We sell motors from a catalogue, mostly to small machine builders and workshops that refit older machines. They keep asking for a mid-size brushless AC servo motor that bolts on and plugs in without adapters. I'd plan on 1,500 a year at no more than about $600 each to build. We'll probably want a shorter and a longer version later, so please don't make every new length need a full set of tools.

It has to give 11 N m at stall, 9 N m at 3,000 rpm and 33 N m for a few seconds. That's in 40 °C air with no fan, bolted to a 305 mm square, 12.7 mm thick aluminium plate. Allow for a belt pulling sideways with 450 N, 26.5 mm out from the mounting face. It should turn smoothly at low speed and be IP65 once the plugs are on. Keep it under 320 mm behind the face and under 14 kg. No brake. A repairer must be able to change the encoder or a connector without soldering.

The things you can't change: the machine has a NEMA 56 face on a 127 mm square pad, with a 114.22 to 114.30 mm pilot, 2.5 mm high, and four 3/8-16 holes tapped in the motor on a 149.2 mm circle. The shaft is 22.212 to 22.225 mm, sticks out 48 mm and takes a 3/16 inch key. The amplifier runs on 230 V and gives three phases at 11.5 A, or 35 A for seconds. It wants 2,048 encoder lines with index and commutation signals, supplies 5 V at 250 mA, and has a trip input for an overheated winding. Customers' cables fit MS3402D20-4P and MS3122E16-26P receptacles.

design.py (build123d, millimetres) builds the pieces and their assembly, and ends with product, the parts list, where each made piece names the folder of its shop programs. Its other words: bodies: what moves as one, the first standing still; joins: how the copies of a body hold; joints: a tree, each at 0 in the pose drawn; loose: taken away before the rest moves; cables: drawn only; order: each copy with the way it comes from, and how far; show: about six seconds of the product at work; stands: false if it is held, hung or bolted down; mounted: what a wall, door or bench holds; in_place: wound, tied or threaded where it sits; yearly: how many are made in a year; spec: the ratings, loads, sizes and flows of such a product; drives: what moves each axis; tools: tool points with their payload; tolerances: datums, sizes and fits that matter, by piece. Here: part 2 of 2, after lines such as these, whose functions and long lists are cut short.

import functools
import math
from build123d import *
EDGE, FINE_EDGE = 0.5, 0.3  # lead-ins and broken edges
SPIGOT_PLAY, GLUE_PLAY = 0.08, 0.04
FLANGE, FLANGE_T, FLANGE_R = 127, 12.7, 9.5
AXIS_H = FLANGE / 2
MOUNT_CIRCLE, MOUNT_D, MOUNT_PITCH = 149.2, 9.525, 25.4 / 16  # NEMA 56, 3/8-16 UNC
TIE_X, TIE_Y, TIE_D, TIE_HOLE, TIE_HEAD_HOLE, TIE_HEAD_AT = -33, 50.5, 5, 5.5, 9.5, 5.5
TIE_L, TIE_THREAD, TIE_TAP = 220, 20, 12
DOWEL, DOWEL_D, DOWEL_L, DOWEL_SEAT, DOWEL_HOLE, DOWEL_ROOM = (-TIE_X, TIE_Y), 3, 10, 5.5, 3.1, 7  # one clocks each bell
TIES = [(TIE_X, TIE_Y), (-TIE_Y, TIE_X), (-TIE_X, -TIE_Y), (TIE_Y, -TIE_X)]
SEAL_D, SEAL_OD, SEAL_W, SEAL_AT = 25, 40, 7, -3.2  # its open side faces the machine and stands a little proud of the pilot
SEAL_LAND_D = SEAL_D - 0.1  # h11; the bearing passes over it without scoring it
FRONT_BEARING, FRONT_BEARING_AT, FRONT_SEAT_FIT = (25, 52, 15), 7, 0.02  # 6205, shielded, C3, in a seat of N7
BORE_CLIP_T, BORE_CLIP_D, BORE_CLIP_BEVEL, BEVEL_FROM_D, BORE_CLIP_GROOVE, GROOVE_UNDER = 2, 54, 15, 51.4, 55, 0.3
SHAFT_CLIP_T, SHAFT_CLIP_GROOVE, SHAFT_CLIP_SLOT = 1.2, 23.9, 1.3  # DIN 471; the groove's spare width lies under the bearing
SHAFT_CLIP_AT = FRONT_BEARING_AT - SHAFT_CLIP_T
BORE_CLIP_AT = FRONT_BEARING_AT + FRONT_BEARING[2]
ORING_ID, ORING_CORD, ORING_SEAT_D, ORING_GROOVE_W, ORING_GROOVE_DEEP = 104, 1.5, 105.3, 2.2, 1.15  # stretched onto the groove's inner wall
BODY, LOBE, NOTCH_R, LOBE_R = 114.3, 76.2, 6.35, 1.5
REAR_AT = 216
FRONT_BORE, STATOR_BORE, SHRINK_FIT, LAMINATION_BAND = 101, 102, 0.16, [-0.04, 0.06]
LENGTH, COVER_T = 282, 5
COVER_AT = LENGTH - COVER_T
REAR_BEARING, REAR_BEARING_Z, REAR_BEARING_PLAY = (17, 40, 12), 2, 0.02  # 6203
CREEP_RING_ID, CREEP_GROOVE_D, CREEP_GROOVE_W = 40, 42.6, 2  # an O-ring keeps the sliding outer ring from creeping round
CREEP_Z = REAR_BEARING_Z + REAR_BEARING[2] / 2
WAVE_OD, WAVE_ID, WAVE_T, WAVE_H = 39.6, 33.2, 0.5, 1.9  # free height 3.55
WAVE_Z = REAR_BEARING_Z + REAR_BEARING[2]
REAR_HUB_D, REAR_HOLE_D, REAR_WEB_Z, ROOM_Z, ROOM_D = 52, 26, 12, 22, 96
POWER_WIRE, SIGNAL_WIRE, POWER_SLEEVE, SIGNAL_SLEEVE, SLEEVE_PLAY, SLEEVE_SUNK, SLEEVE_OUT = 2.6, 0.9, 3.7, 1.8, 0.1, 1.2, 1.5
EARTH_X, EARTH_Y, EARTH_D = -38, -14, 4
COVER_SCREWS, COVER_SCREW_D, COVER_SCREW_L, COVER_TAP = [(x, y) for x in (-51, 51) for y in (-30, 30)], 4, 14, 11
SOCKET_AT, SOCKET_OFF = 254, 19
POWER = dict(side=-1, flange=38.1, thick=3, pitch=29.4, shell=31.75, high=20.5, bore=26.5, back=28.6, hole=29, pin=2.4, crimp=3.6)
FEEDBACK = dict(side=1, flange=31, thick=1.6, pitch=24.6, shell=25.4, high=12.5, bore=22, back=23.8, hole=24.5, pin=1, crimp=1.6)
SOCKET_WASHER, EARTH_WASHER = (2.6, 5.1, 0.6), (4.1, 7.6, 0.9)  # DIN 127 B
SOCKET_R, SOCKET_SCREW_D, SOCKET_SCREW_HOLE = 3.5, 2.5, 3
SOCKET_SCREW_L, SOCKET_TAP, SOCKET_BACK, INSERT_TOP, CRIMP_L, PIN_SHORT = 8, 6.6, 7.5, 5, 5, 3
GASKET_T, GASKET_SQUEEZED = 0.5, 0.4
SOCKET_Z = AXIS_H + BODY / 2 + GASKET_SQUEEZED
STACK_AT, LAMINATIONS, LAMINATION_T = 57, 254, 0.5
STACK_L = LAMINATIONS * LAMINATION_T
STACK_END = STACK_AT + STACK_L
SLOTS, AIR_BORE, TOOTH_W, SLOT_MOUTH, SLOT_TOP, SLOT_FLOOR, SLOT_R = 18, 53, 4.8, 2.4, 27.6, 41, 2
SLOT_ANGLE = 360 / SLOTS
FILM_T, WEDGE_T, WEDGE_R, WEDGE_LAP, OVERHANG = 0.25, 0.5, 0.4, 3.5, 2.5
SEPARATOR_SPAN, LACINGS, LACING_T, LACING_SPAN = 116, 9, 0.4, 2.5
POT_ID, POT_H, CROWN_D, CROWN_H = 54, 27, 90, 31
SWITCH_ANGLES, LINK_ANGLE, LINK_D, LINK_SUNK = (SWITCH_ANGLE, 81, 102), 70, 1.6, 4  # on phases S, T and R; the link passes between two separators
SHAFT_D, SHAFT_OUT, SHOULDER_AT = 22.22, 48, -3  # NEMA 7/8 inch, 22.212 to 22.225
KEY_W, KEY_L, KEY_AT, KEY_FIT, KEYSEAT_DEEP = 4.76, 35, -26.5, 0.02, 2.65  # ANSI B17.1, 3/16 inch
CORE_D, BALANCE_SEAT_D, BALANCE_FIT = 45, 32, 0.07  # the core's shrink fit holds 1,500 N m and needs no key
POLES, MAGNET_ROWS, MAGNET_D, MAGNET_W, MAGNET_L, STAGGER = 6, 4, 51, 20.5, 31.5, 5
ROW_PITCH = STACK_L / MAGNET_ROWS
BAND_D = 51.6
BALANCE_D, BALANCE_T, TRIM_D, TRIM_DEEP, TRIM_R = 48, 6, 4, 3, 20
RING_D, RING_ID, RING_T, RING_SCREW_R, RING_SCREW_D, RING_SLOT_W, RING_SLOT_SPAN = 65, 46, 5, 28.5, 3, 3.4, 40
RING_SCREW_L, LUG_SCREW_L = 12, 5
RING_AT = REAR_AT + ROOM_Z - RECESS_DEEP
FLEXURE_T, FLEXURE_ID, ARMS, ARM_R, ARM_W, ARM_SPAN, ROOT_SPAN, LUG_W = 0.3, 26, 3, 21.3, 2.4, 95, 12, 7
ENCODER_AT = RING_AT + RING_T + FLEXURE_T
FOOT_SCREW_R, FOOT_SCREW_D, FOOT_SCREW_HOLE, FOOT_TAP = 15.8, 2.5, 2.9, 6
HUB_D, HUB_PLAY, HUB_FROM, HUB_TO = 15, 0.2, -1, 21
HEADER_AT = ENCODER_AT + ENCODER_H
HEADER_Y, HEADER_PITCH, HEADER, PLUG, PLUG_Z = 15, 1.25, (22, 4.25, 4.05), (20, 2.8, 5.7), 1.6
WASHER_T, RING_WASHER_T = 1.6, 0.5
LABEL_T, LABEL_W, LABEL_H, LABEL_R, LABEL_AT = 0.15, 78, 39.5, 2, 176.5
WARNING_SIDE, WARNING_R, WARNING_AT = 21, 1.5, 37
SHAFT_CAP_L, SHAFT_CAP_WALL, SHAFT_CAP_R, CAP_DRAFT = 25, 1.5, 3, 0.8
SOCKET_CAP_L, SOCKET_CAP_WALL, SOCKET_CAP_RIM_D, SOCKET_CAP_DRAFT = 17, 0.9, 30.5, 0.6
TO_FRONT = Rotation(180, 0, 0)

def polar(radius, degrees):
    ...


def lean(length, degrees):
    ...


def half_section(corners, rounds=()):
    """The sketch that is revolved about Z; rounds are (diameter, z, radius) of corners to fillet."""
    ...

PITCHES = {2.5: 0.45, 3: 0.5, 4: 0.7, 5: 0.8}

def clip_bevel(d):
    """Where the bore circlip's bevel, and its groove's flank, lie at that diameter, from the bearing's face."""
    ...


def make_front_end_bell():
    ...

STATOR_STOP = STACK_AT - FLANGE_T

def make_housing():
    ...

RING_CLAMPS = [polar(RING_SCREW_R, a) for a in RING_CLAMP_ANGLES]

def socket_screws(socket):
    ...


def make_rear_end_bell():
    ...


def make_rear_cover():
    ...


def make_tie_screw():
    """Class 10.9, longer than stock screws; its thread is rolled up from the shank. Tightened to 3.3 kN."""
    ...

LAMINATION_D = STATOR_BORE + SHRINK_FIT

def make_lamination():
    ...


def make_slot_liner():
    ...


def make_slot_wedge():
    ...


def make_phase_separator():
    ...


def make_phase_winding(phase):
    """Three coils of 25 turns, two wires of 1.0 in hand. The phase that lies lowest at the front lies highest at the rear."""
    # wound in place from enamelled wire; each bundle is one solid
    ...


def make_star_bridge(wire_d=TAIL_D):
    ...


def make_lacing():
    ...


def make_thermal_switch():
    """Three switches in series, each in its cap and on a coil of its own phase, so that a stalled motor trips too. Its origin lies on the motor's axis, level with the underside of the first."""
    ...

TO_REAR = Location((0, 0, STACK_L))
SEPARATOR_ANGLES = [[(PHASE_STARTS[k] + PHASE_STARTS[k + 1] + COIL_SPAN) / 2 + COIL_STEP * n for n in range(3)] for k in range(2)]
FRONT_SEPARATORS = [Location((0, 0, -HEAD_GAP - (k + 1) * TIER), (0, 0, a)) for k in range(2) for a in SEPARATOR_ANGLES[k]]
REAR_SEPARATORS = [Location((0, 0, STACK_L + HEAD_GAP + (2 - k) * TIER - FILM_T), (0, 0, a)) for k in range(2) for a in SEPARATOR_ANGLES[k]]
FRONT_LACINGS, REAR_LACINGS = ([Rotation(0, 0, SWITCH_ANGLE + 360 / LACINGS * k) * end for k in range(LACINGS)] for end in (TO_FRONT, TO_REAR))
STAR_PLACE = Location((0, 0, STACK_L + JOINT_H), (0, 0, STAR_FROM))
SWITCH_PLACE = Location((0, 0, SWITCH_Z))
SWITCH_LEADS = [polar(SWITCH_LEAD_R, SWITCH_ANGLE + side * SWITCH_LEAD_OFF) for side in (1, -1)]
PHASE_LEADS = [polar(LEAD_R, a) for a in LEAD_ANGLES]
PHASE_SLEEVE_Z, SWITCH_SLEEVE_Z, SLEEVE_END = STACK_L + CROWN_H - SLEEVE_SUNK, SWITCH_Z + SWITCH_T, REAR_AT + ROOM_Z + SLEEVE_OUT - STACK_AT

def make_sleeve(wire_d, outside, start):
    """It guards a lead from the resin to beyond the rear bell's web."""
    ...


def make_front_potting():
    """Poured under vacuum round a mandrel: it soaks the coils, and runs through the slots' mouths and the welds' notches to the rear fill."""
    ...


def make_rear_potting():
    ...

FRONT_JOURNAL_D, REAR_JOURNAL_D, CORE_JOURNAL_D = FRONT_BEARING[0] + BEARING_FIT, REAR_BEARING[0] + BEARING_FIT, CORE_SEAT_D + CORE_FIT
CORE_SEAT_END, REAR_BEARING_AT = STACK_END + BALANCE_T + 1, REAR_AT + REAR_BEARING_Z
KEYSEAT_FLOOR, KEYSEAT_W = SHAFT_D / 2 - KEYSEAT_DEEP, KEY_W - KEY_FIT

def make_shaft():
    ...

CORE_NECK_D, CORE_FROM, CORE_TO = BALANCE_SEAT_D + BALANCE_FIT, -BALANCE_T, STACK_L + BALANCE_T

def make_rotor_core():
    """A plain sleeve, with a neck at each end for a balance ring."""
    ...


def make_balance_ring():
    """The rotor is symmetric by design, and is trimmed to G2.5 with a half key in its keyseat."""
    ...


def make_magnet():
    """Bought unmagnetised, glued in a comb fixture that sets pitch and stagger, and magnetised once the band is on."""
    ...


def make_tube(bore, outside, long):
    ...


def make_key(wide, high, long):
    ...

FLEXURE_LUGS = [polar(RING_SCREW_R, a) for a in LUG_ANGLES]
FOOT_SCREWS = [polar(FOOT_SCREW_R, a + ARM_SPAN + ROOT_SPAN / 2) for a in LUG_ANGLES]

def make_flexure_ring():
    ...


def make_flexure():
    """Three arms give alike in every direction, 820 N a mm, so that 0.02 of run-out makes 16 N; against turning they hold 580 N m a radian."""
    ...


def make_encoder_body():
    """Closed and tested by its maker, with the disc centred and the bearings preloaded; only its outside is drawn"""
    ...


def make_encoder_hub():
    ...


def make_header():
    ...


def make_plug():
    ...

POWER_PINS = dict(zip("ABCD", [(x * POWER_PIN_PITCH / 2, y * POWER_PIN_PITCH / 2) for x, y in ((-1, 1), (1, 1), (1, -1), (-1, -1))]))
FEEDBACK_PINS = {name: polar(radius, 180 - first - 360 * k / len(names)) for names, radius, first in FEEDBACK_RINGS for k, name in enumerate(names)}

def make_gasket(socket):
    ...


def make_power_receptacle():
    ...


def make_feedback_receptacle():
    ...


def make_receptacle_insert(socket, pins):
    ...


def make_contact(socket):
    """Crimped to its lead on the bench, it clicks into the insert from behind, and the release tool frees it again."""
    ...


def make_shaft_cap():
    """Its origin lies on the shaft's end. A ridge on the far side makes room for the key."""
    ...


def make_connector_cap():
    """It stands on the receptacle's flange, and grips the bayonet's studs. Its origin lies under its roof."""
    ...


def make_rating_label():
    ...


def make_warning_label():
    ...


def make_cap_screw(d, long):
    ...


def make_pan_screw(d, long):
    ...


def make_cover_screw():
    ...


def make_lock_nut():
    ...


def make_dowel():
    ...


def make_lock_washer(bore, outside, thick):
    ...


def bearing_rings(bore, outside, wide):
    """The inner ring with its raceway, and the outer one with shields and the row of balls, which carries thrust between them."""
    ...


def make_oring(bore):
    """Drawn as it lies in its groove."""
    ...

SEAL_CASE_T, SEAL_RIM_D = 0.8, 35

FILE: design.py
def make_seal_case():
    inside = SEAL_OD - 2 * SEAL_CASE_T
    with BuildPart() as case:
        revolve(half_section([(SEAL_RIM_D, 0), (SEAL_OD, 0), (SEAL_OD, SEAL_W, 0.3), (inside, SEAL_W), (inside, SEAL_CASE_T), (SEAL_RIM_D, SEAL_CASE_T)], [(SEAL_OD, 0, SEAL_CASE_T)]), Axis.Z)
    return case.part


def make_seal_lip():
    """The room between its two lips is packed with grease."""
    d, inside = SEAL_LAND_D, SEAL_OD - 2 * SEAL_CASE_T
    outline = [(inside, SEAL_CASE_T), (inside, SEAL_W - FINE_EDGE), (inside - 1, SEAL_W - FINE_EDGE), (inside - 1, 2.4), (d + 4.4, 2.4), (d + 3.6, 3.2), (d + 4.2, 4), (d + 4.2, 5.4), (d + 5, 5.7), (d + 4.2, 6.6), (d + 3.2, 6.6), (d, 5),
               (d + 2.4, 2.2), (d, 1.4), (d, 1), (d + 4, 1.4), (SEAL_RIM_D, SEAL_CASE_T)]
    with BuildPart() as lip:
        revolve(half_section(outline), Axis.Z)
        with Locations((0, 0, 4.7)):  # the garter spring
            Torus(d / 2 + 2.4, 0.5)
    return lip.part


def make_bore_circlip():
    lug, wide, hole, gap = 6.7, 4.7, 2.5, 7.6
    outer = BORE_CLIP_D / 2
    reach, across = outer - lug + hole, gap / 2 + hole
    turn = math.asin(across / reach)
    with BuildPart() as ring:
        with BuildSketch() as flat:
            Circle(outer + wide)
            with Locations((0, -0.2 * wide)):
                Circle(outer - 0.8 * wide, mode=Mode.SUBTRACT)
            with Locations(Location((0, 0, 0), (0, 0, math.degrees(turn)))):
                with Locations((-gap / 4, -outer)):
                    Rectangle(2 * hole + gap / 2, 2 * lug)
            mirror(about=Plane.YZ)
            Circle(outer, mode=Mode.INTERSECT)
            Rectangle(gap, 2 * outer, align=(Align.CENTER, Align.MAX), mode=Mode.SUBTRACT)
            fillet(flat.vertices(), 0.2 * wide)
            with Locations(*[(side * across, -reach * math.cos(turn)) for side in (-1, 1)]):
                Circle(hole / 2, mode=Mode.SUBTRACT)
        extrude(amount=BORE_CLIP_T)
        revolve(half_section([(BEVEL_FROM_D, BORE_CLIP_T), (BORE_CLIP_GROOVE, clip_bevel(BORE_CLIP_GROOVE)), (BORE_CLIP_GROOVE, BORE_CLIP_T)]), Axis.Z, mode=Mode.SUBTRACT)
    return ring.part


def make_shaft_circlip():
    lug, wide, hole, ear, gap = 4.4, 3, 2, 4, 4.2
    inner, across = SHAFT_CLIP_GROOVE / 2, gap / 2 + ear / 2
    with BuildPart() as ring:
        with BuildSketch() as flat:
            with Locations((0, 0.2 * wide)):
                Circle(inner + 0.8 * wide)
            with Locations((-across, -0.6 * inner), (across, -0.6 * inner)):
                Rectangle(ear, inner + lug, align=(Align.CENTER, Align.MAX))
            Circle(inner + lug, mode=Mode.INTERSECT)
            Circle(inner, mode=Mode.SUBTRACT)
            Rectangle(gap, inner + 2 * lug, align=(Align.CENTER, Align.MAX), mode=Mode.SUBTRACT)
            fillet(flat.vertices(), 0.15 * wide)
            down = math.sqrt((inner + lug - hole) ** 2 - across**2)
            with Locations((-across, -down), (across, -down)):
                Circle(hole / 2, mode=Mode.SUBTRACT)
        extrude(amount=SHAFT_CLIP_T)
    return ring.part


def make_wave_spring():
    wave = (WAVE_H - WAVE_T) / 2
    rims = [Edge.make_spline([(*polar(d / 2, a), wave + wave * math.cos(math.radians(3 * a))) for a in range(0, 360, 10)], periodic=True) for d in (WAVE_ID, WAVE_OD)]
    with BuildPart() as spring:
        extrude(Face.make_surface_from_curves(*rims), amount=WAVE_T, dir=(0, 0, 1))
    return spring.part


LUG_PALM, LUG_T, LUG_REACH, LUG_TUBE, LUG_BARREL = 8, 1.6, 14, 4.2, 7


def make_earth_terminal():
    with BuildPart() as lug:
        with BuildSketch():
            Circle(LUG_PALM / 2)
            with Locations((LUG_PALM / 4, 0)):
                Rectangle(LUG_PALM / 2 + 0.2, LUG_PALM)
            Circle(2.15, mode=Mode.SUBTRACT)
        extrude(amount=LUG_T)
        with BuildSketch(Plane((LUG_PALM / 2, 0, LUG_T / 2), x_dir=(0, 1, 0), z_dir=(1, 0, 0))):
            RectangleRounded(LUG_PALM, LUG_T, 0.2 * LUG_T)
        barrel = Plane((LUG_REACH - LUG_BARREL, 0, LUG_TUBE / 2), x_dir=(0, 1, 0), z_dir=(1, 0, 0))
        with BuildSketch(barrel):
            RectangleRounded(LUG_TUBE, LUG_TUBE, LUG_TUBE / 2 - 0.02)
        loft()
        with BuildSketch(barrel):
            Circle(LUG_TUBE / 2)
            Circle(1.3, mode=Mode.SUBTRACT)
        extrude(amount=LUG_BARREL)
    return lug.part


# ---------------------------------------------------------------- Places, wires and the product


def point(at, x=0, y=0):
    """Where a piece's x and y lie at that place along the axis."""
    return [at, x, AXIS_H + y]


def station(at, x=0, y=0, turn=0):
    return Location(Plane(point(at, x, y), x_dir=(0, 1, 0), z_dir=(1, 0, 0))) * Rotation(0, 0, turn)


def on_top(socket, x=0, y=0, z=0):
    return Location((SOCKET_AT + x, socket["side"] * SOCKET_OFF + y, SOCKET_Z + z))


def wire(d, colour, *corners):
    """A lead through these corners, bent at each with a radius of three and a half diameters."""
    corners = [Vector(c) for c in corners]
    ways = [(b - a).normalized() for a, b in zip(corners, corners[1:])]
    through = [(corners[0], ways[0])]
    for corner, a, b in zip(corners[1:], ways, ways[1:]):
        back = lean(3.5 * d, a.get_angle(b) / 2)
        through += [(corner - a * back, a), (corner + b * back, b)]
    through.append((corners[-1], ways[-1]))
    return {"d": d, "finish": f"{colour} plastic", "through": [["frame", list(p), list(way)] for p, way in through]}


def crimp_end(socket, pin, below=0):
    return list(on_top(socket, *pin, -SOCKET_BACK - CRIMP_L - below).position)


LOOP_AT, LOOP_BACK, PHASE_LOOP, SWITCH_LOOP = SOCKET_AT - 5, SOCKET_AT + 15, (24, 250), (12, 285)  # length and direction; too short to reach the hub's nut
SIGNAL_COLOURS = dict(zip("BCNPMUERFSGHKTD", "blue blue green green yellow yellow brown brown orange orange violet violet red black grey".split()))
SWITCH_PINS = "AV"
PLUG_PINS = sorted(SIGNAL_COLOURS, key=lambda name: FEEDBACK_PINS[name][::-1])
PLUG_TOP = HEADER_AT + PLUG_Z + PLUG[2]


def looped_lead(d, colour, start_at, start, loop, back, end):
    """From the winding through the bell, round a loop beside the encoder and up to its contact; the loop lets the receptacle be lifted out to click the contact in."""
    turn, again = ([a + b for a, b in zip(start, polar(reach, loop[1]))] for reach in (loop[0], back))
    return wire(d, colour, point(start_at, *start), point(LOOP_AT, *start), point(LOOP_AT, *turn), point(LOOP_BACK, *turn), point(LOOP_BACK, *again), [*end[:2], end[2] - 7], end)


def phase_lead(phase, colour):
    return looped_lead(POWER_WIRE, colour, STACK_END + CROWN_H, PHASE_LEADS[phase], PHASE_LOOP, 4 * (2 - phase), crimp_end(POWER, POWER_PINS["ABC"[phase]]))


def switch_lead(k):
    return looped_lead(SIGNAL_WIRE, "white", STACK_AT + SWITCH_SLEEVE_Z, SWITCH_LEADS[k], SWITCH_LOOP, 0, crimp_end(FEEDBACK, FEEDBACK_PINS[SWITCH_PINS[k]]))


def earth_lead():
    at, y = REAR_AT + ROOM_Z + LUG_TUBE / 2, EARTH_Y + LUG_REACH
    return wire(POWER_WIRE, "green", point(at, EARTH_X, y), point(at, EARTH_X, y + 20), point(at + 7, EARTH_X + 4, y + 30), crimp_end(POWER, POWER_PINS["D"], 5), crimp_end(POWER, POWER_PINS["D"]))


def encoder_wire(way, name):
    x, pin = (way - len(PLUG_PINS) // 2) * HEADER_PITCH, FEEDBACK_PINS[name]
    return wire(SIGNAL_WIRE, SIGNAL_COLOURS[name], point(PLUG_TOP, x, HEADER_Y), point(PLUG_TOP + 5, x, HEADER_Y), point(PLUG_TOP + 5, x + 6, HEADER_Y + 8), crimp_end(FEEDBACK, pin, 8), crimp_end(FEEDBACK, pin))


def copies(name, count):
    return [f"{name}-{k + 1}" for k in range(count)]


def put(names, way, travel):
    return {"put": [names] if isinstance(names, str) else names, "from": way, "travel": travel}


def outward(degrees):
    return [0, *polar(1, degrees)]


def made(folder, material, finish, **more):
    return {"folder": folder, "material": material, "finish": finish, **more}


def thread(male, d, pitch, start, end):
    return {"male": male, "d": d, "pitch": pitch, "from": start, "to": end}


def bought(name, material, finish, grams, **more):
    return {"bought": name, "material": material, "finish": finish, "grams": grams, **more}


FRONT, REAR, UP, NEAR = [-1, 0, 0], [1, 0, 0], [0, 0, 1], [0, -1, 0]
STACK, LINERS, WEDGES = copies("Lamination", LAMINATIONS), copies("Slot liner", SLOTS), copies("Slot wedge", SLOTS)
SEPARATORS, TAPES = copies("Phase separator", len(FRONT_SEPARATORS + REAR_SEPARATORS)), copies("Lacing", 2 * LACINGS)
SLEEVES = copies("Phase sleeve", len(PHASE_LEADS)) + copies("Switch sleeve", len(SWITCH_LEADS))
WINDINGS, MAGNETS = [f"Winding {phase}-1" for phase in "RST"], copies("Magnet", POLES * MAGNET_ROWS)
MAGNET_PLACES = [(STACK_AT + ROW_PITCH * (row + 0.5) - MAGNET_L / 2, 360 / POLES * pole + STAGGER * row) for row in range(MAGNET_ROWS) for pole in range(POLES)]
POWER_UNIT = ["Power receptacle-1", "Power insert-1", *copies("Power contact", len(POWER_PINS))]
FEEDBACK_UNIT = ["Feedback receptacle-1", "Feedback insert-1", *copies("Feedback contact", len(FEEDBACK_PINS))]
ENCODER_UNIT = ["Encoder body-1", "Encoder hub-1", "Encoder header-1"]
POWER_NAME = "box receptacle connector MS3402D20-4P, threaded, 4 removable crimp contacts, 500 V 23 A"
FEEDBACK_NAME = "box receptacle connector MS3122E16-26P, bayonet, 26 removable crimp contacts, 7.5 A"
ENCODER_NAME = "hollow-shaft optical commutating encoder 50 mm, bore 10, 2048 lines, index, 6-pole UVW, RS-422, 5 V 250 mA, for 120 C, with 15-way header"
SEAL_NAME, WIRE_NAME = "rotary shaft seal 25 x 40 x 7, steel case, two lips, fkm", "enamelled copper wire 1.0, class H, stator winding 230 V 11.5 A"

if __name__ == "__main__":
    stack = station(STACK_AT)
    lamination, liner, wedge, separator, magnet = make_lamination(), make_slot_liner(), make_slot_wedge(), make_phase_separator(), make_magnet()
    balance_ring, oring = make_balance_ring(), make_oring(ORING_SEAT_D)
    front_inner, front_outer = bearing_rings(*FRONT_BEARING)
    rear_inner, rear_outer = bearing_rings(*REAR_BEARING)
    tie_screw, cover_screw, socket_screw = make_tie_screw(), make_cover_screw(), make_cap_screw(SOCKET_SCREW_D, SOCKET_SCREW_L)
    clamp_screw, lug_screw, foot_screw = make_pan_screw(RING_SCREW_D, RING_SCREW_L), make_pan_screw(RING_SCREW_D, LUG_SCREW_L), make_pan_screw(FOOT_SCREW_D, 5)
    clamp_washer, power_contact, feedback_contact = make_tube(3.2, 7, RING_WASHER_T), make_contact(POWER), make_contact(FEEDBACK)
    dowel, socket_washer = make_dowel(), make_lock_washer(*SOCKET_WASHER)
    phase_sleeve, switch_sleeve = make_sleeve(POWER_WIRE, POWER_SLEEVE, PHASE_SLEEVE_Z), make_sleeve(SIGNAL_WIRE, SIGNAL_SLEEVE, SWITCH_SLEEVE_Z)
    on_keyseat, on_side = Rotation(0, 90, 0), Rotation(90, 0, 0)
    sunk = ORING_GROOVE_DEEP - ORING_CORD / 2
    assembly = Compound(children=[
        station(0) * make_front_end_bell(),  # Front end bell-1
        station(FLANGE_T) * make_housing(),  # Housing-1
        station(REAR_AT) * make_rear_end_bell(),  # Rear end bell-1
        station(COVER_AT) * make_rear_cover(),  # Rear cover-1
        *[station(TIE_HEAD_AT, x, y) * TO_FRONT * tie_screw for x, y in TIES],  # Tie screw
        *[station(at - DOWEL_L / 2, *DOWEL) * dowel for at in (FLANGE_T, REAR_AT)],  # Bell dowel
        *[station(LENGTH, x, y) * cover_screw for x, y in COVER_SCREWS],  # Cover screw
        *[station(at) * oring for at in (FLANGE_T - sunk, REAR_AT + sunk, COVER_AT + sunk)],  # O-ring
        *[station(STACK_AT + k * LAMINATION_T) * lamination for k in range(LAMINATIONS)],  # Lamination
        *[station(STACK_AT - OVERHANG, turn=k * SLOT_ANGLE) * liner for k in range(SLOTS)],  # Slot liner
        *[station(STACK_AT - OVERHANG, turn=k * SLOT_ANGLE) * wedge for k in range(SLOTS)],  # Slot wedge
        stack * make_phase_winding(0),  # Winding R-1
        stack * make_phase_winding(1),  # Winding S-1
        stack * make_phase_winding(2),  # Winding T-1
        *[stack * place * separator for place in FRONT_SEPARATORS + REAR_SEPARATORS],  # Phase separator
        *[stack * place * make_lacing() for place in FRONT_LACINGS + REAR_LACINGS],  # Lacing
        stack * STAR_PLACE * make_star_bridge(),  # Star bridge-1
        stack * SWITCH_PLACE * make_thermal_switch(),  # Thermal switch-1
        *[station(STACK_AT + PHASE_SLEEVE_Z, x, y) * phase_sleeve for x, y in PHASE_LEADS],  # Phase sleeve
        *[station(STACK_AT + SWITCH_SLEEVE_Z, x, y) * switch_sleeve for x, y in SWITCH_LEADS],  # Switch sleeve
        stack * make_front_potting(),  # Front potting-1
        stack * make_rear_potting(),  # Rear potting-1
        station(0) * make_shaft(),  # Shaft-1
        stack * make_rotor_core(),  # Rotor core-1
        *[place * balance_ring for place in (stack * TO_FRONT, stack * TO_REAR)],  # Balance ring
        *[station(at, turn=turn) * magnet for at, turn in MAGNET_PLACES],  # Magnet
        stack * make_tube(MAGNET_D + GLUE_PLAY, BAND_D, STACK_L),  # Rotor band-1
        station(KEY_AT, KEYSEAT_FLOOR) * on_keyseat * make_key(KEY_W, KEY_W, KEY_L),  # Shaft key-1
        station(FRONT_BEARING_AT) * front_inner,  # Front bearing inner ring-1
        station(FRONT_BEARING_AT) * front_outer,  # Front bearing outer ring-1
        station(BORE_CLIP_AT) * make_bore_circlip(),  # Bore circlip-1
        station(SHAFT_CLIP_AT) * make_shaft_circlip(),  # Shaft circlip-1
        station(SEAL_AT + SEAL_W) * TO_FRONT * make_seal_case(),  # Shaft seal case-1
        station(SEAL_AT + SEAL_W) * TO_FRONT * make_seal_lip(),  # Shaft seal lip-1
        station(REAR_BEARING_AT) * rear_inner,  # Rear bearing inner ring-1
        station(REAR_BEARING_AT) * rear_outer,  # Rear bearing outer ring-1
        station(REAR_AT + CREEP_Z) * make_oring(CREEP_GROOVE_D - 2 * ORING_CORD),  # Bearing O-ring-1
        station(REAR_AT + WAVE_Z) * make_wave_spring(),  # Wave spring-1
        station(RING_AT) * make_flexure_ring(),  # Flexure ring-1
        *[station(RING_AT + RING_T, x, y) * clamp_washer for x, y in RING_CLAMPS],  # Ring washer
        *[station(RING_AT + RING_T + RING_WASHER_T, x, y) * clamp_screw for x, y in RING_CLAMPS],  # Ring screw
        station(RING_AT + RING_T) * make_flexure(),  # Flexure-1
        *[station(ENCODER_AT, x, y) * lug_screw for x, y in FLEXURE_LUGS],  # Flexure screw
        *[station(RING_AT + RING_T, x, y) * TO_FRONT * foot_screw for x, y in FOOT_SCREWS],  # Foot screw
        station(ENCODER_AT) * make_encoder_body(),  # Encoder body-1
        station(ENCODER_AT) * make_encoder_hub(),  # Encoder hub-1
        station(HEADER_AT, 0, HEADER_Y) * make_header(),  # Encoder header-1
        station(HEADER_AT, 0, HEADER_Y) * make_plug(),  # Encoder plug-1
        station(ENCODER_AT + HUB_TO) * make_tube(8.4, 16, WASHER_T),  # Hub washer-1
        station(ENCODER_AT + HUB_TO + WASHER_T) * make_lock_nut(),  # Hub nut-1
        station(REAR_AT + ROOM_Z, EARTH_X, EARTH_Y, 90) * make_earth_terminal(),  # Earth terminal-1
        station(REAR_AT + ROOM_Z + LUG_T, EARTH_X, EARTH_Y) * make_lock_washer(*EARTH_WASHER),  # Earth washer-1
        station(REAR_AT + ROOM_Z + LUG_T + EARTH_WASHER[2], EARTH_X, EARTH_Y) * make_pan_screw(EARTH_D, 10),  # Earth screw-1
        on_top(POWER, z=-GASKET_SQUEEZED) * make_gasket(POWER),  # Power gasket-1
        on_top(POWER) * make_power_receptacle(),  # Power receptacle-1
        on_top(POWER) * make_receptacle_insert(POWER, POWER_PINS),  # Power insert-1
        *[on_top(POWER, x, y) * power_contact for x, y in POWER_PINS.values()],  # Power contact
        on_top(FEEDBACK, z=-GASKET_SQUEEZED) * make_gasket(FEEDBACK),  # Feedback gasket-1
        on_top(FEEDBACK) * make_feedback_receptacle(),  # Feedback receptacle-1
        on_top(FEEDBACK) * make_receptacle_insert(FEEDBACK, FEEDBACK_PINS),  # Feedback insert-1
        *[on_top(FEEDBACK, x, y) * feedback_contact for x, y in FEEDBACK_PINS.values()],  # Feedback contact
        *[on_top(socket, x, y, socket["thick"]) * socket_washer for socket in (POWER, FEEDBACK) for x, y in socket_screws(socket)],  # Receptacle washer
        *[on_top(socket, x, y, socket["thick"] + SOCKET_WASHER[2]) * socket_screw for socket in (POWER, FEEDBACK) for x, y in socket_screws(socket)],  # Receptacle screw
        on_top(FEEDBACK, z=FEEDBACK["thick"] + SOCKET_CAP_L - SOCKET_CAP_WALL) * make_connector_cap(),  # Connector cap-1
        station(-SHAFT_OUT) * make_shaft_cap(),  # Shaft cap-1
        Location(point(LABEL_AT, -BODY / 2)) * on_side * make_rating_label(),  # Rating label-1
        Location(point(WARNING_AT, -BODY / 2)) * on_side * make_warning_label(),  # Warning label-1
    ])

product = {
    "name": "Brushless AC servo motor, 4-inch frame, 11 N m",
    "yearly": 1500,
    "pieces": {
        "Front end bell": made("front_end_bell", "aluminium A356", "aluminium"),
        "Housing": made("housing", "aluminium 6063-T6", "black paint"),
        "Rear end bell": made("rear_end_bell", "aluminium A356", "black paint", threads=[thread(False, TIE_D, PITCHES[TIE_D], (x, y, 0), (x, y, TIE_TAP)) for x, y in TIES]),
        "Rear cover": made("rear_cover", "aluminium 6061-T6", "black paint"),
        "Tie screw": made("tie_screw", "bolt steel 23MnB4", "zinc steel", threads=[thread(True, TIE_D, PITCHES[TIE_D], (0, 0, TIE_THREAD - TIE_L), (0, 0, -TIE_L))]),
        "Lamination": made("lamination", "electrical steel M400-50A", "grey steel"),
        # Liners, wedges and separators are DMD laminate to IEC 60626: polyester film between two resin-saturated polyester fleeces, class F, 155 C
        "Slot liner": made("slot_liner", "PET", "#e8e0c8 plastic", flexible=True),
        "Slot wedge": made("slot_wedge", "PET", "#e8e0c8 plastic"),
        "Phase separator": made("phase_separator", "PET", "#e8e0c8 plastic"),
        "Star bridge": made("star_bridge", "copper", "copper"),
        "Shaft": made("shaft", "steel C45", "bright steel"),
        "Rotor core": made("rotor_core", "steel C45", "bright steel"),
        "Balance ring": made("balance_ring", "brass C360", "brass"),
        "Flexure ring": made("flexure_ring", "aluminium 6061-T6", "aluminium"),
        "Flexure": made("flexure", "stainless spring steel 301", "stainless steel"),
        "Power gasket": made("power_gasket", "rubber NBR", "black rubber"),
        "Feedback gasket": made("feedback_gasket", "rubber NBR", "black rubber"),
        "Shaft cap": made("shaft_cap", "LDPE", "#fa7d5c plastic", flexible=True),
        "Connector cap": made("connector_cap", "LDPE", "#dcd040 plastic", flexible=True),
        "Rating label": made("rating_label", "PET", "white plastic"),
        "Warning label": made("warning_label", "PET", "#f0d820 plastic"),
        **{f"Winding {phase}": bought(WIRE_NAME + f", phase {phase}", "copper", "copper", 440) for phase in "RST"},
        "Lacing": bought("polyester lacing tape 2 mm", "polyester cord", "#d8c8a0 plastic", 0.1),
        "Front potting": bought("two-part epoxy potting resin, class F, front fill and slots", "epoxy resin", "clear", 220),
        "Rear potting": bought("two-part epoxy potting resin, class F, rear fill", "epoxy resin", "clear", 155),
        "Thermal switch": bought("triple bimetal thermal switch 150 C, opens when hot, 2.5 A, in two-layer insulating caps, 4 kV", "aramid paper", "#f0ead8 plastic", 6),
        "Phase sleeve": bought("silicone-coated glass sleeving 2.7 x 3.7, class H", "glass fibre", "#d8c8a0 plastic", 0.2),
        "Switch sleeve": bought("silicone-coated glass sleeving 1 x 1.8, class H", "glass fibre", "#d8c8a0 plastic", 0.1),
        "Bell dowel": {"bought": f"ISO2338 {DOWEL_D}x{DOWEL_L}", "finish": "stainless steel"},
        "Magnet": bought("rotor magnet, neodymium arc N45SH 51 x 45 x 31.5", "neodymium", "nickel", 15),
        "Rotor band": bought("aramid filament in epoxy resin", "aramid", "#c8a830 plastic", 8),
        "Shaft key": bought("parallel key 3/16 x 3/16 x 1 3/8 inch, round ends", "steel C45", "bright steel", 6),
        **{f"{place} bearing {ring} ring": {"bought": f"BEARING {size}"} for place, size in (("Front", 6205), ("Rear", 6203)) for ring in ("inner", "outer")},
        "Bore circlip": bought("bevelled bore circlip 52 x 2, Seeger JB, 15 degrees", "spring steel", "blackened spring steel", 8.8, flexible=True),
        "Shaft circlip": bought("shaft circlip DIN 471 25 x 1.2, groove 23.9 x 1.3", "spring steel", "blackened spring steel", 1.8, flexible=True),
        "Wave spring": bought("wave spring washer for bearing 6203, 39.6 x 33.2 x 0.5, 70 N", "spring steel", "bright steel", 1.4, flexible=True),
        "Shaft seal case": bought(SEAL_NAME, "steel", "#2c5a4c paint", 7),
        "Shaft seal lip": bought(SEAL_NAME, "rubber FKM", "black rubber", 3),
        "O-ring": {"bought": f"ORING {ORING_ID}x{ORING_CORD}", "material": "rubber FKM"},
        "Bearing O-ring": {"bought": f"ORING {CREEP_RING_ID}x{ORING_CORD}", "material": "rubber FKM"},
        "Encoder body": bought(ENCODER_NAME, "aluminium", "black paint", 70, threads=[thread(False, FOOT_SCREW_D, PITCHES[FOOT_SCREW_D], (x, y, 0), (x, y, FOOT_TAP)) for x, y in FOOT_SCREWS]),
        "Encoder hub": bought(ENCODER_NAME, "stainless steel", "stainless steel", 20),
        "Encoder header": bought(ENCODER_NAME, "PPS-GF40", "#efe8d8 plastic", 0.6),
        "Encoder plug": bought("latching plug of the encoder's lead set, 15 ways, gold contacts, for 125 C", "PPS-GF40", "white plastic", 0.5),
        "Earth terminal": bought("bare ring terminal 2.5 mm2, M4", "copper, tinned", "tin", 1.2),
        "Power receptacle": bought(POWER_NAME, "aluminium", "#55564a paint", 22),
        "Power insert": bought(POWER_NAME, "phenolic", "black plastic", 7),
        "Power contact": bought(POWER_NAME, "brass", "silver", 1.2),
        "Feedback receptacle": bought(FEEDBACK_NAME, "aluminium", "#55564a paint", 12),
        "Feedback insert": bought(FEEDBACK_NAME, "phenolic", "black plastic", 4),
        "Feedback contact": bought(FEEDBACK_NAME, "brass", "gold", 0.2),
        "Cover screw": {"bought": f"ISO10642 M{COVER_SCREW_D}x{COVER_SCREW_L}", "finish": "stainless steel"},
        "Receptacle screw": {"bought": f"ISO4762 M{SOCKET_SCREW_D}x{SOCKET_SCREW_L}", "finish": "stainless steel"},
        "Receptacle washer": bought("spring lock washer M2.5, DIN 127 B, 2.6 x 5.1 x 0.6", "stainless steel", "stainless steel", 0.05),
        "Ring screw": {"bought": f"ISO7045 M3x{RING_SCREW_L}"},
        "Ring washer": {"bought": "ISO7089 M3"},
        "Flexure screw": {"bought": f"ISO7045 M3x{LUG_SCREW_L}"},
        "Foot screw": {"bought": "ISO7045 M2.5x5"},
        "Earth screw": {"bought": "ISO7045 M4x10"},
        "Earth washer": bought("spring lock washer M4, DIN 127 B, 4.1 x 7.6 x 0.9", "zinc steel", "zinc steel", 0.2),
        "Hub washer": {"bought": "ISO7089 M8"},
        "Hub nut": {"bought": "ISO10511 M8x1"},
    },
    "bodies": {
        "frame": ["Front end bell-1"],  # the encoder's body floats on its flexure, and is counted to the frame
        "rotor": ["Shaft-1", "Rotor core-1", *copies("Balance ring", 2), *MAGNETS, "Rotor band-1", "Shaft key-1", "Shaft circlip-1", "Front bearing inner ring-1",
                  "Rear bearing inner ring-1", "Encoder hub-1", "Hub washer-1", "Hub nut-1"],
        "shaft cap": ["Shaft cap-1"],
        "connector cap": ["Connector cap-1"],
    },
    # Every screw is set with medium threadlocker, which the joins leave out
    "joins": [
        *[[a, b, "weld"] for a, b in zip(STACK, STACK[1:])],  # laser seams in the six notches
        *[[name, "Housing-1", "press"] for name in STACK],  # shrunk in
        ["Bell dowel-1", "Front end bell-1", "press"], ["Bell dowel-2", "Rear end bell-1", "press"],
        *[[name, "Star bridge-1", "solder"] for name in WINDINGS],
        ["Front potting-1", "Housing-1", "glue"], ["Rear potting-1", "Housing-1", "glue"],
        *[[name, "Front potting-1", "glue"] for name in (*WINDINGS, *LINERS, *WEDGES, *SEPARATORS[:len(FRONT_SEPARATORS)], *TAPES[:LACINGS])],  # cast in
        *[[name, "Rear potting-1", "glue"] for name in (*SEPARATORS[len(FRONT_SEPARATORS):], *TAPES[LACINGS:], *SLEEVES, "Thermal switch-1")],
        ["Rotor core-1", "Shaft-1", "press"], *[[name, "Rotor core-1", "press"] for name in copies("Balance ring", 2)],  # heated and shrunk on before the magnets are glued
        *[[name, "Rotor core-1", "glue"] for name in MAGNETS], *[["Rotor band-1", name, "glue"] for name in MAGNETS],
        ["Front bearing outer ring-1", "Front end bell-1", "press"],  # dropped into the warmed bell
        ["Front bearing inner ring-1", "Shaft-1", "press"], ["Rear bearing inner ring-1", "Shaft-1", "press"], ["Shaft key-1", "Shaft-1", "press"],
        ["Shaft seal case-1", "Front end bell-1", "press"], ["Bore circlip-1", "Front end bell-1", "snap"], ["Shaft circlip-1", "Shaft-1", "snap"],
        ["Encoder plug-1", "Encoder header-1", "snap"],
        ["Rating label-1", "Housing-1", "glue"], ["Warning label-1", "Housing-1", "glue"],
    ],
    "joints": [
        {"name": "shaft", "type": "hinge", "on": "frame", "moves": "rotor", "at": point(FRONT_BEARING_AT), "axis": REAR},
        {"name": "shaft cap", "type": "slide", "on": "rotor", "moves": "shaft cap", "at": point(-SHAFT_OUT), "axis": FRONT, "range": [0, 50], "loose": True},
        {"name": "connector cap", "type": "slide", "on": "frame", "moves": "connector cap", "at": list(on_top(FEEDBACK).position), "axis": UP, "range": [0, 30], "loose": True},
    ],
    # 0.96 N m an ampere when hot: 11.5 A continuous, 35 A peak; 192 V between lines at 3,000 rpm when cold.
    # On an aluminium plate of 305 x 305 x 12.7 in air of 40 C, the winding stays under 150 C and the case near 105 C, at 11 N m near standstill and at 9 N m at full speed.
    "drives": [{"joint": "shaft", "by": ["Winding R-1", "Magnet-1"], "rated": 11, "peak": 33, "speed": 18000, "brake": False}],
    "tools": [{"on": "Shaft-1", "at": point(KEY_AT), "payload_kg": 45}],  # it carries no load but a belt's pull of 450 N
    # Motor rail: 230 V three-phase from the amplifier, which fuses it and limits it to 11.5 A, 35 A for seconds; power contacts A, B, C to windings R, S, T by 2.5 mm2; D earths the case.
    # Encoder rail: 5 V, 250 mA from the amplifier; feedback contacts K (plus) and T (return) to the encoder's plug, D its case.
    # Encoder outputs, in pairs: B C and N P the two counting tracks, M U the index, E R, F S and G H commutation. Nine contacts are spare.
    # Thermal switch: feedback contacts A and V, to the amplifier's trip input. The stop circuit is the amplifier's; there is no brake and no fan.
    # Leads are PTFE wire, soldered to the winding's tails and crimped in contacts, plug and terminal; their ends are only drawn
    "cables": [
        phase_lead(0, "brown"), phase_lead(1, "black"), phase_lead(2, "grey"), earth_lead(),
        *[encoder_wire(way, name) for way, name in enumerate(PLUG_PINS)],
        switch_lead(0), switch_lead(1),
    ],

    "order": [
        {"group": "stator", "steps": [
            {"put": STACK[:1]}, *[put(name, REAR, 5) for name in STACK[1:]],
            put(LINERS, REAR, 140),
            *[{"put": [name], "in_place": "wound"} for name in WINDINGS],
            put(WEDGES, FRONT, 165),
            *[put(name, outward(angle), 40) for name, angle in zip(SEPARATORS, 2 * sum(SEPARATOR_ANGLES, []))],
            put("Star bridge-1", REAR, 10), put("Thermal switch-1", outward(LINK_ANGLE), 40),
            {"put": TAPES, "in_place": "tied"},
            put(SLEEVES, REAR, 15), put("Housing-1", FRONT, 200),  # a fixture clocks the leads to the dowel hole
            *[{"put": [name], "in_place": "poured"} for name in ("Front potting-1", "Rear potting-1")]]},
        {"group": "rotor", "steps": [
            {"put": ["Shaft-1"]}, put("Rotor core-1", REAR, 230), put("Balance ring-1", FRONT, 110), put("Balance ring-2", REAR, 95),
            *[put(name, outward(turn), 15) for name, (_, turn) in zip(MAGNETS, MAGNET_PLACES)],
            {"put": ["Rotor band-1"], "in_place": "wound"},
            put(["Rear bearing inner ring-1", "Rear bearing outer ring-1"], REAR, 55)]},
        {"group": "rear bell", "steps": [{"put": ["Rear end bell-1"]}, put("Bell dowel-2", FRONT, 10), put("O-ring-2", FRONT, 10), put("Wave spring-1", FRONT, 25), put("Bearing O-ring-1", FRONT, 15)]},
        {"group": "encoder", "steps": [{"put": ENCODER_UNIT}, put("Flexure-1", FRONT, 10), put(copies("Foot screw", ARMS), FRONT, 10)]},
        {"group": "cover", "steps": [{"put": ["Rear cover-1"]}, put("O-ring-3", FRONT, 10)]},
        {"put": ["Front end bell-1"]}, put("Bell dowel-1", REAR, 10),
        put(["Front bearing inner ring-1", "Front bearing outer ring-1"], REAR, 30), put("Bore circlip-1", REAR, 15), put("O-ring-1", REAR, 25),
        put("@rotor", REAR, 85), put("Shaft circlip-1", FRONT, 60), put(["Shaft seal case-1", "Shaft seal lip-1"], FRONT, 60),
        put("@stator", REAR, 260), put("@rear bell", REAR, 60), put(copies("Tie screw", 4), FRONT, 280),
        put("Flexure ring-1", REAR, 50), put(copies("Ring washer", ARMS), REAR, 45), put(copies("Ring screw", ARMS), REAR, 55),
        put("@encoder", REAR, 50), put("Hub washer-1", REAR, 25), put("Hub nut-1", REAR, 25), put(copies("Flexure screw", ARMS), REAR, 45),
        put(["Power gasket-1", "Feedback gasket-1"], UP, 10), put(POWER_UNIT, UP, 20), put(FEEDBACK_UNIT, UP, 40), put(copies("Receptacle washer", 8), UP, 25), put(copies("Receptacle screw", 8), UP, 30),
        put("Earth terminal-1", REAR, 45), put("Earth washer-1", REAR, 45), put("Earth screw-1", REAR, 55),
        put("Encoder plug-1", REAR, 25), put("@cover", REAR, 15), put(copies("Cover screw", 4), REAR, 20),
        put(["Rating label-1", "Warning label-1"], NEAR, 15), put("Shaft key-1", outward(0), 15), put("Shaft cap-1", FRONT, 30), put("Connector cap-1", UP, 25),
    ],
    "show": [
        {"move": {"shaft cap": 50, "connector cap": 30}, "seconds": 1},
        {"move": {"shaft": 180}, "seconds": 1}, {"move": {"shaft": 90}, "seconds": 0.7}, {"move": {"shaft": 1170}, "seconds": 2.3, "steady": True},
        {"move": {"shaft": 1080}, "seconds": 1},
    ],
    # The press fits are gauged about their drawn sizes, so that stator, bearings, core and brass rings stay tight, also when hot.
    "tolerances": {
        "Housing": {"features": [{"at": [STATOR_BORE / 2, 0, STATOR_STOP + STACK_L / 2], "size": "JS7"}]},
        "Lamination": {"features": [{"at": [LAMINATION_D / 2, 0, LAMINATION_T / 2], "size": LAMINATION_BAND}]},
        "Shaft": {"features": [{"at": [d / 2, 0, z], "size": "js6"} for d, z in (
            (FRONT_JOURNAL_D, FRONT_BEARING_AT + FRONT_BEARING[2] / 2), (CORE_JOURNAL_D, STACK_AT + STACK_L / 2), (REAR_JOURNAL_D, REAR_BEARING_AT + REAR_BEARING[2] / 2))]},
        "Rotor core": {"features": [{"at": [CORE_NECK_D / 2, 0, z], "size": "js7"} for z in (-BALANCE_T / 2, STACK_L + BALANCE_T / 2)]},
        "Balance ring": {"features": [{"at": [BALANCE_SEAT_D / 2, 0, BALANCE_T / 2], "size": "JS7"}]},
    },
    "stands": False,
    "mounted": ["Front end bell-1"],
    "spec": {
        "size": [LENGTH + SHAFT_OUT + SHAFT_CAP_WALL, FLANGE, None], "grams": 12500, "volts": 230, "watts": 3100, "ip": 65,  # taken at 2.8 kW out; sealed once its plugs are on
        "mates": [["Front end bell-1", f"PCD {MOUNT_CIRCLE}"]],
        "loads": [{"on": "Shaft-1", "newtons": 450, "way": [0, 0, -1], "at": point(KEY_AT)}, {"joint": "shaft", "newton_metres": 33}],
    },
}
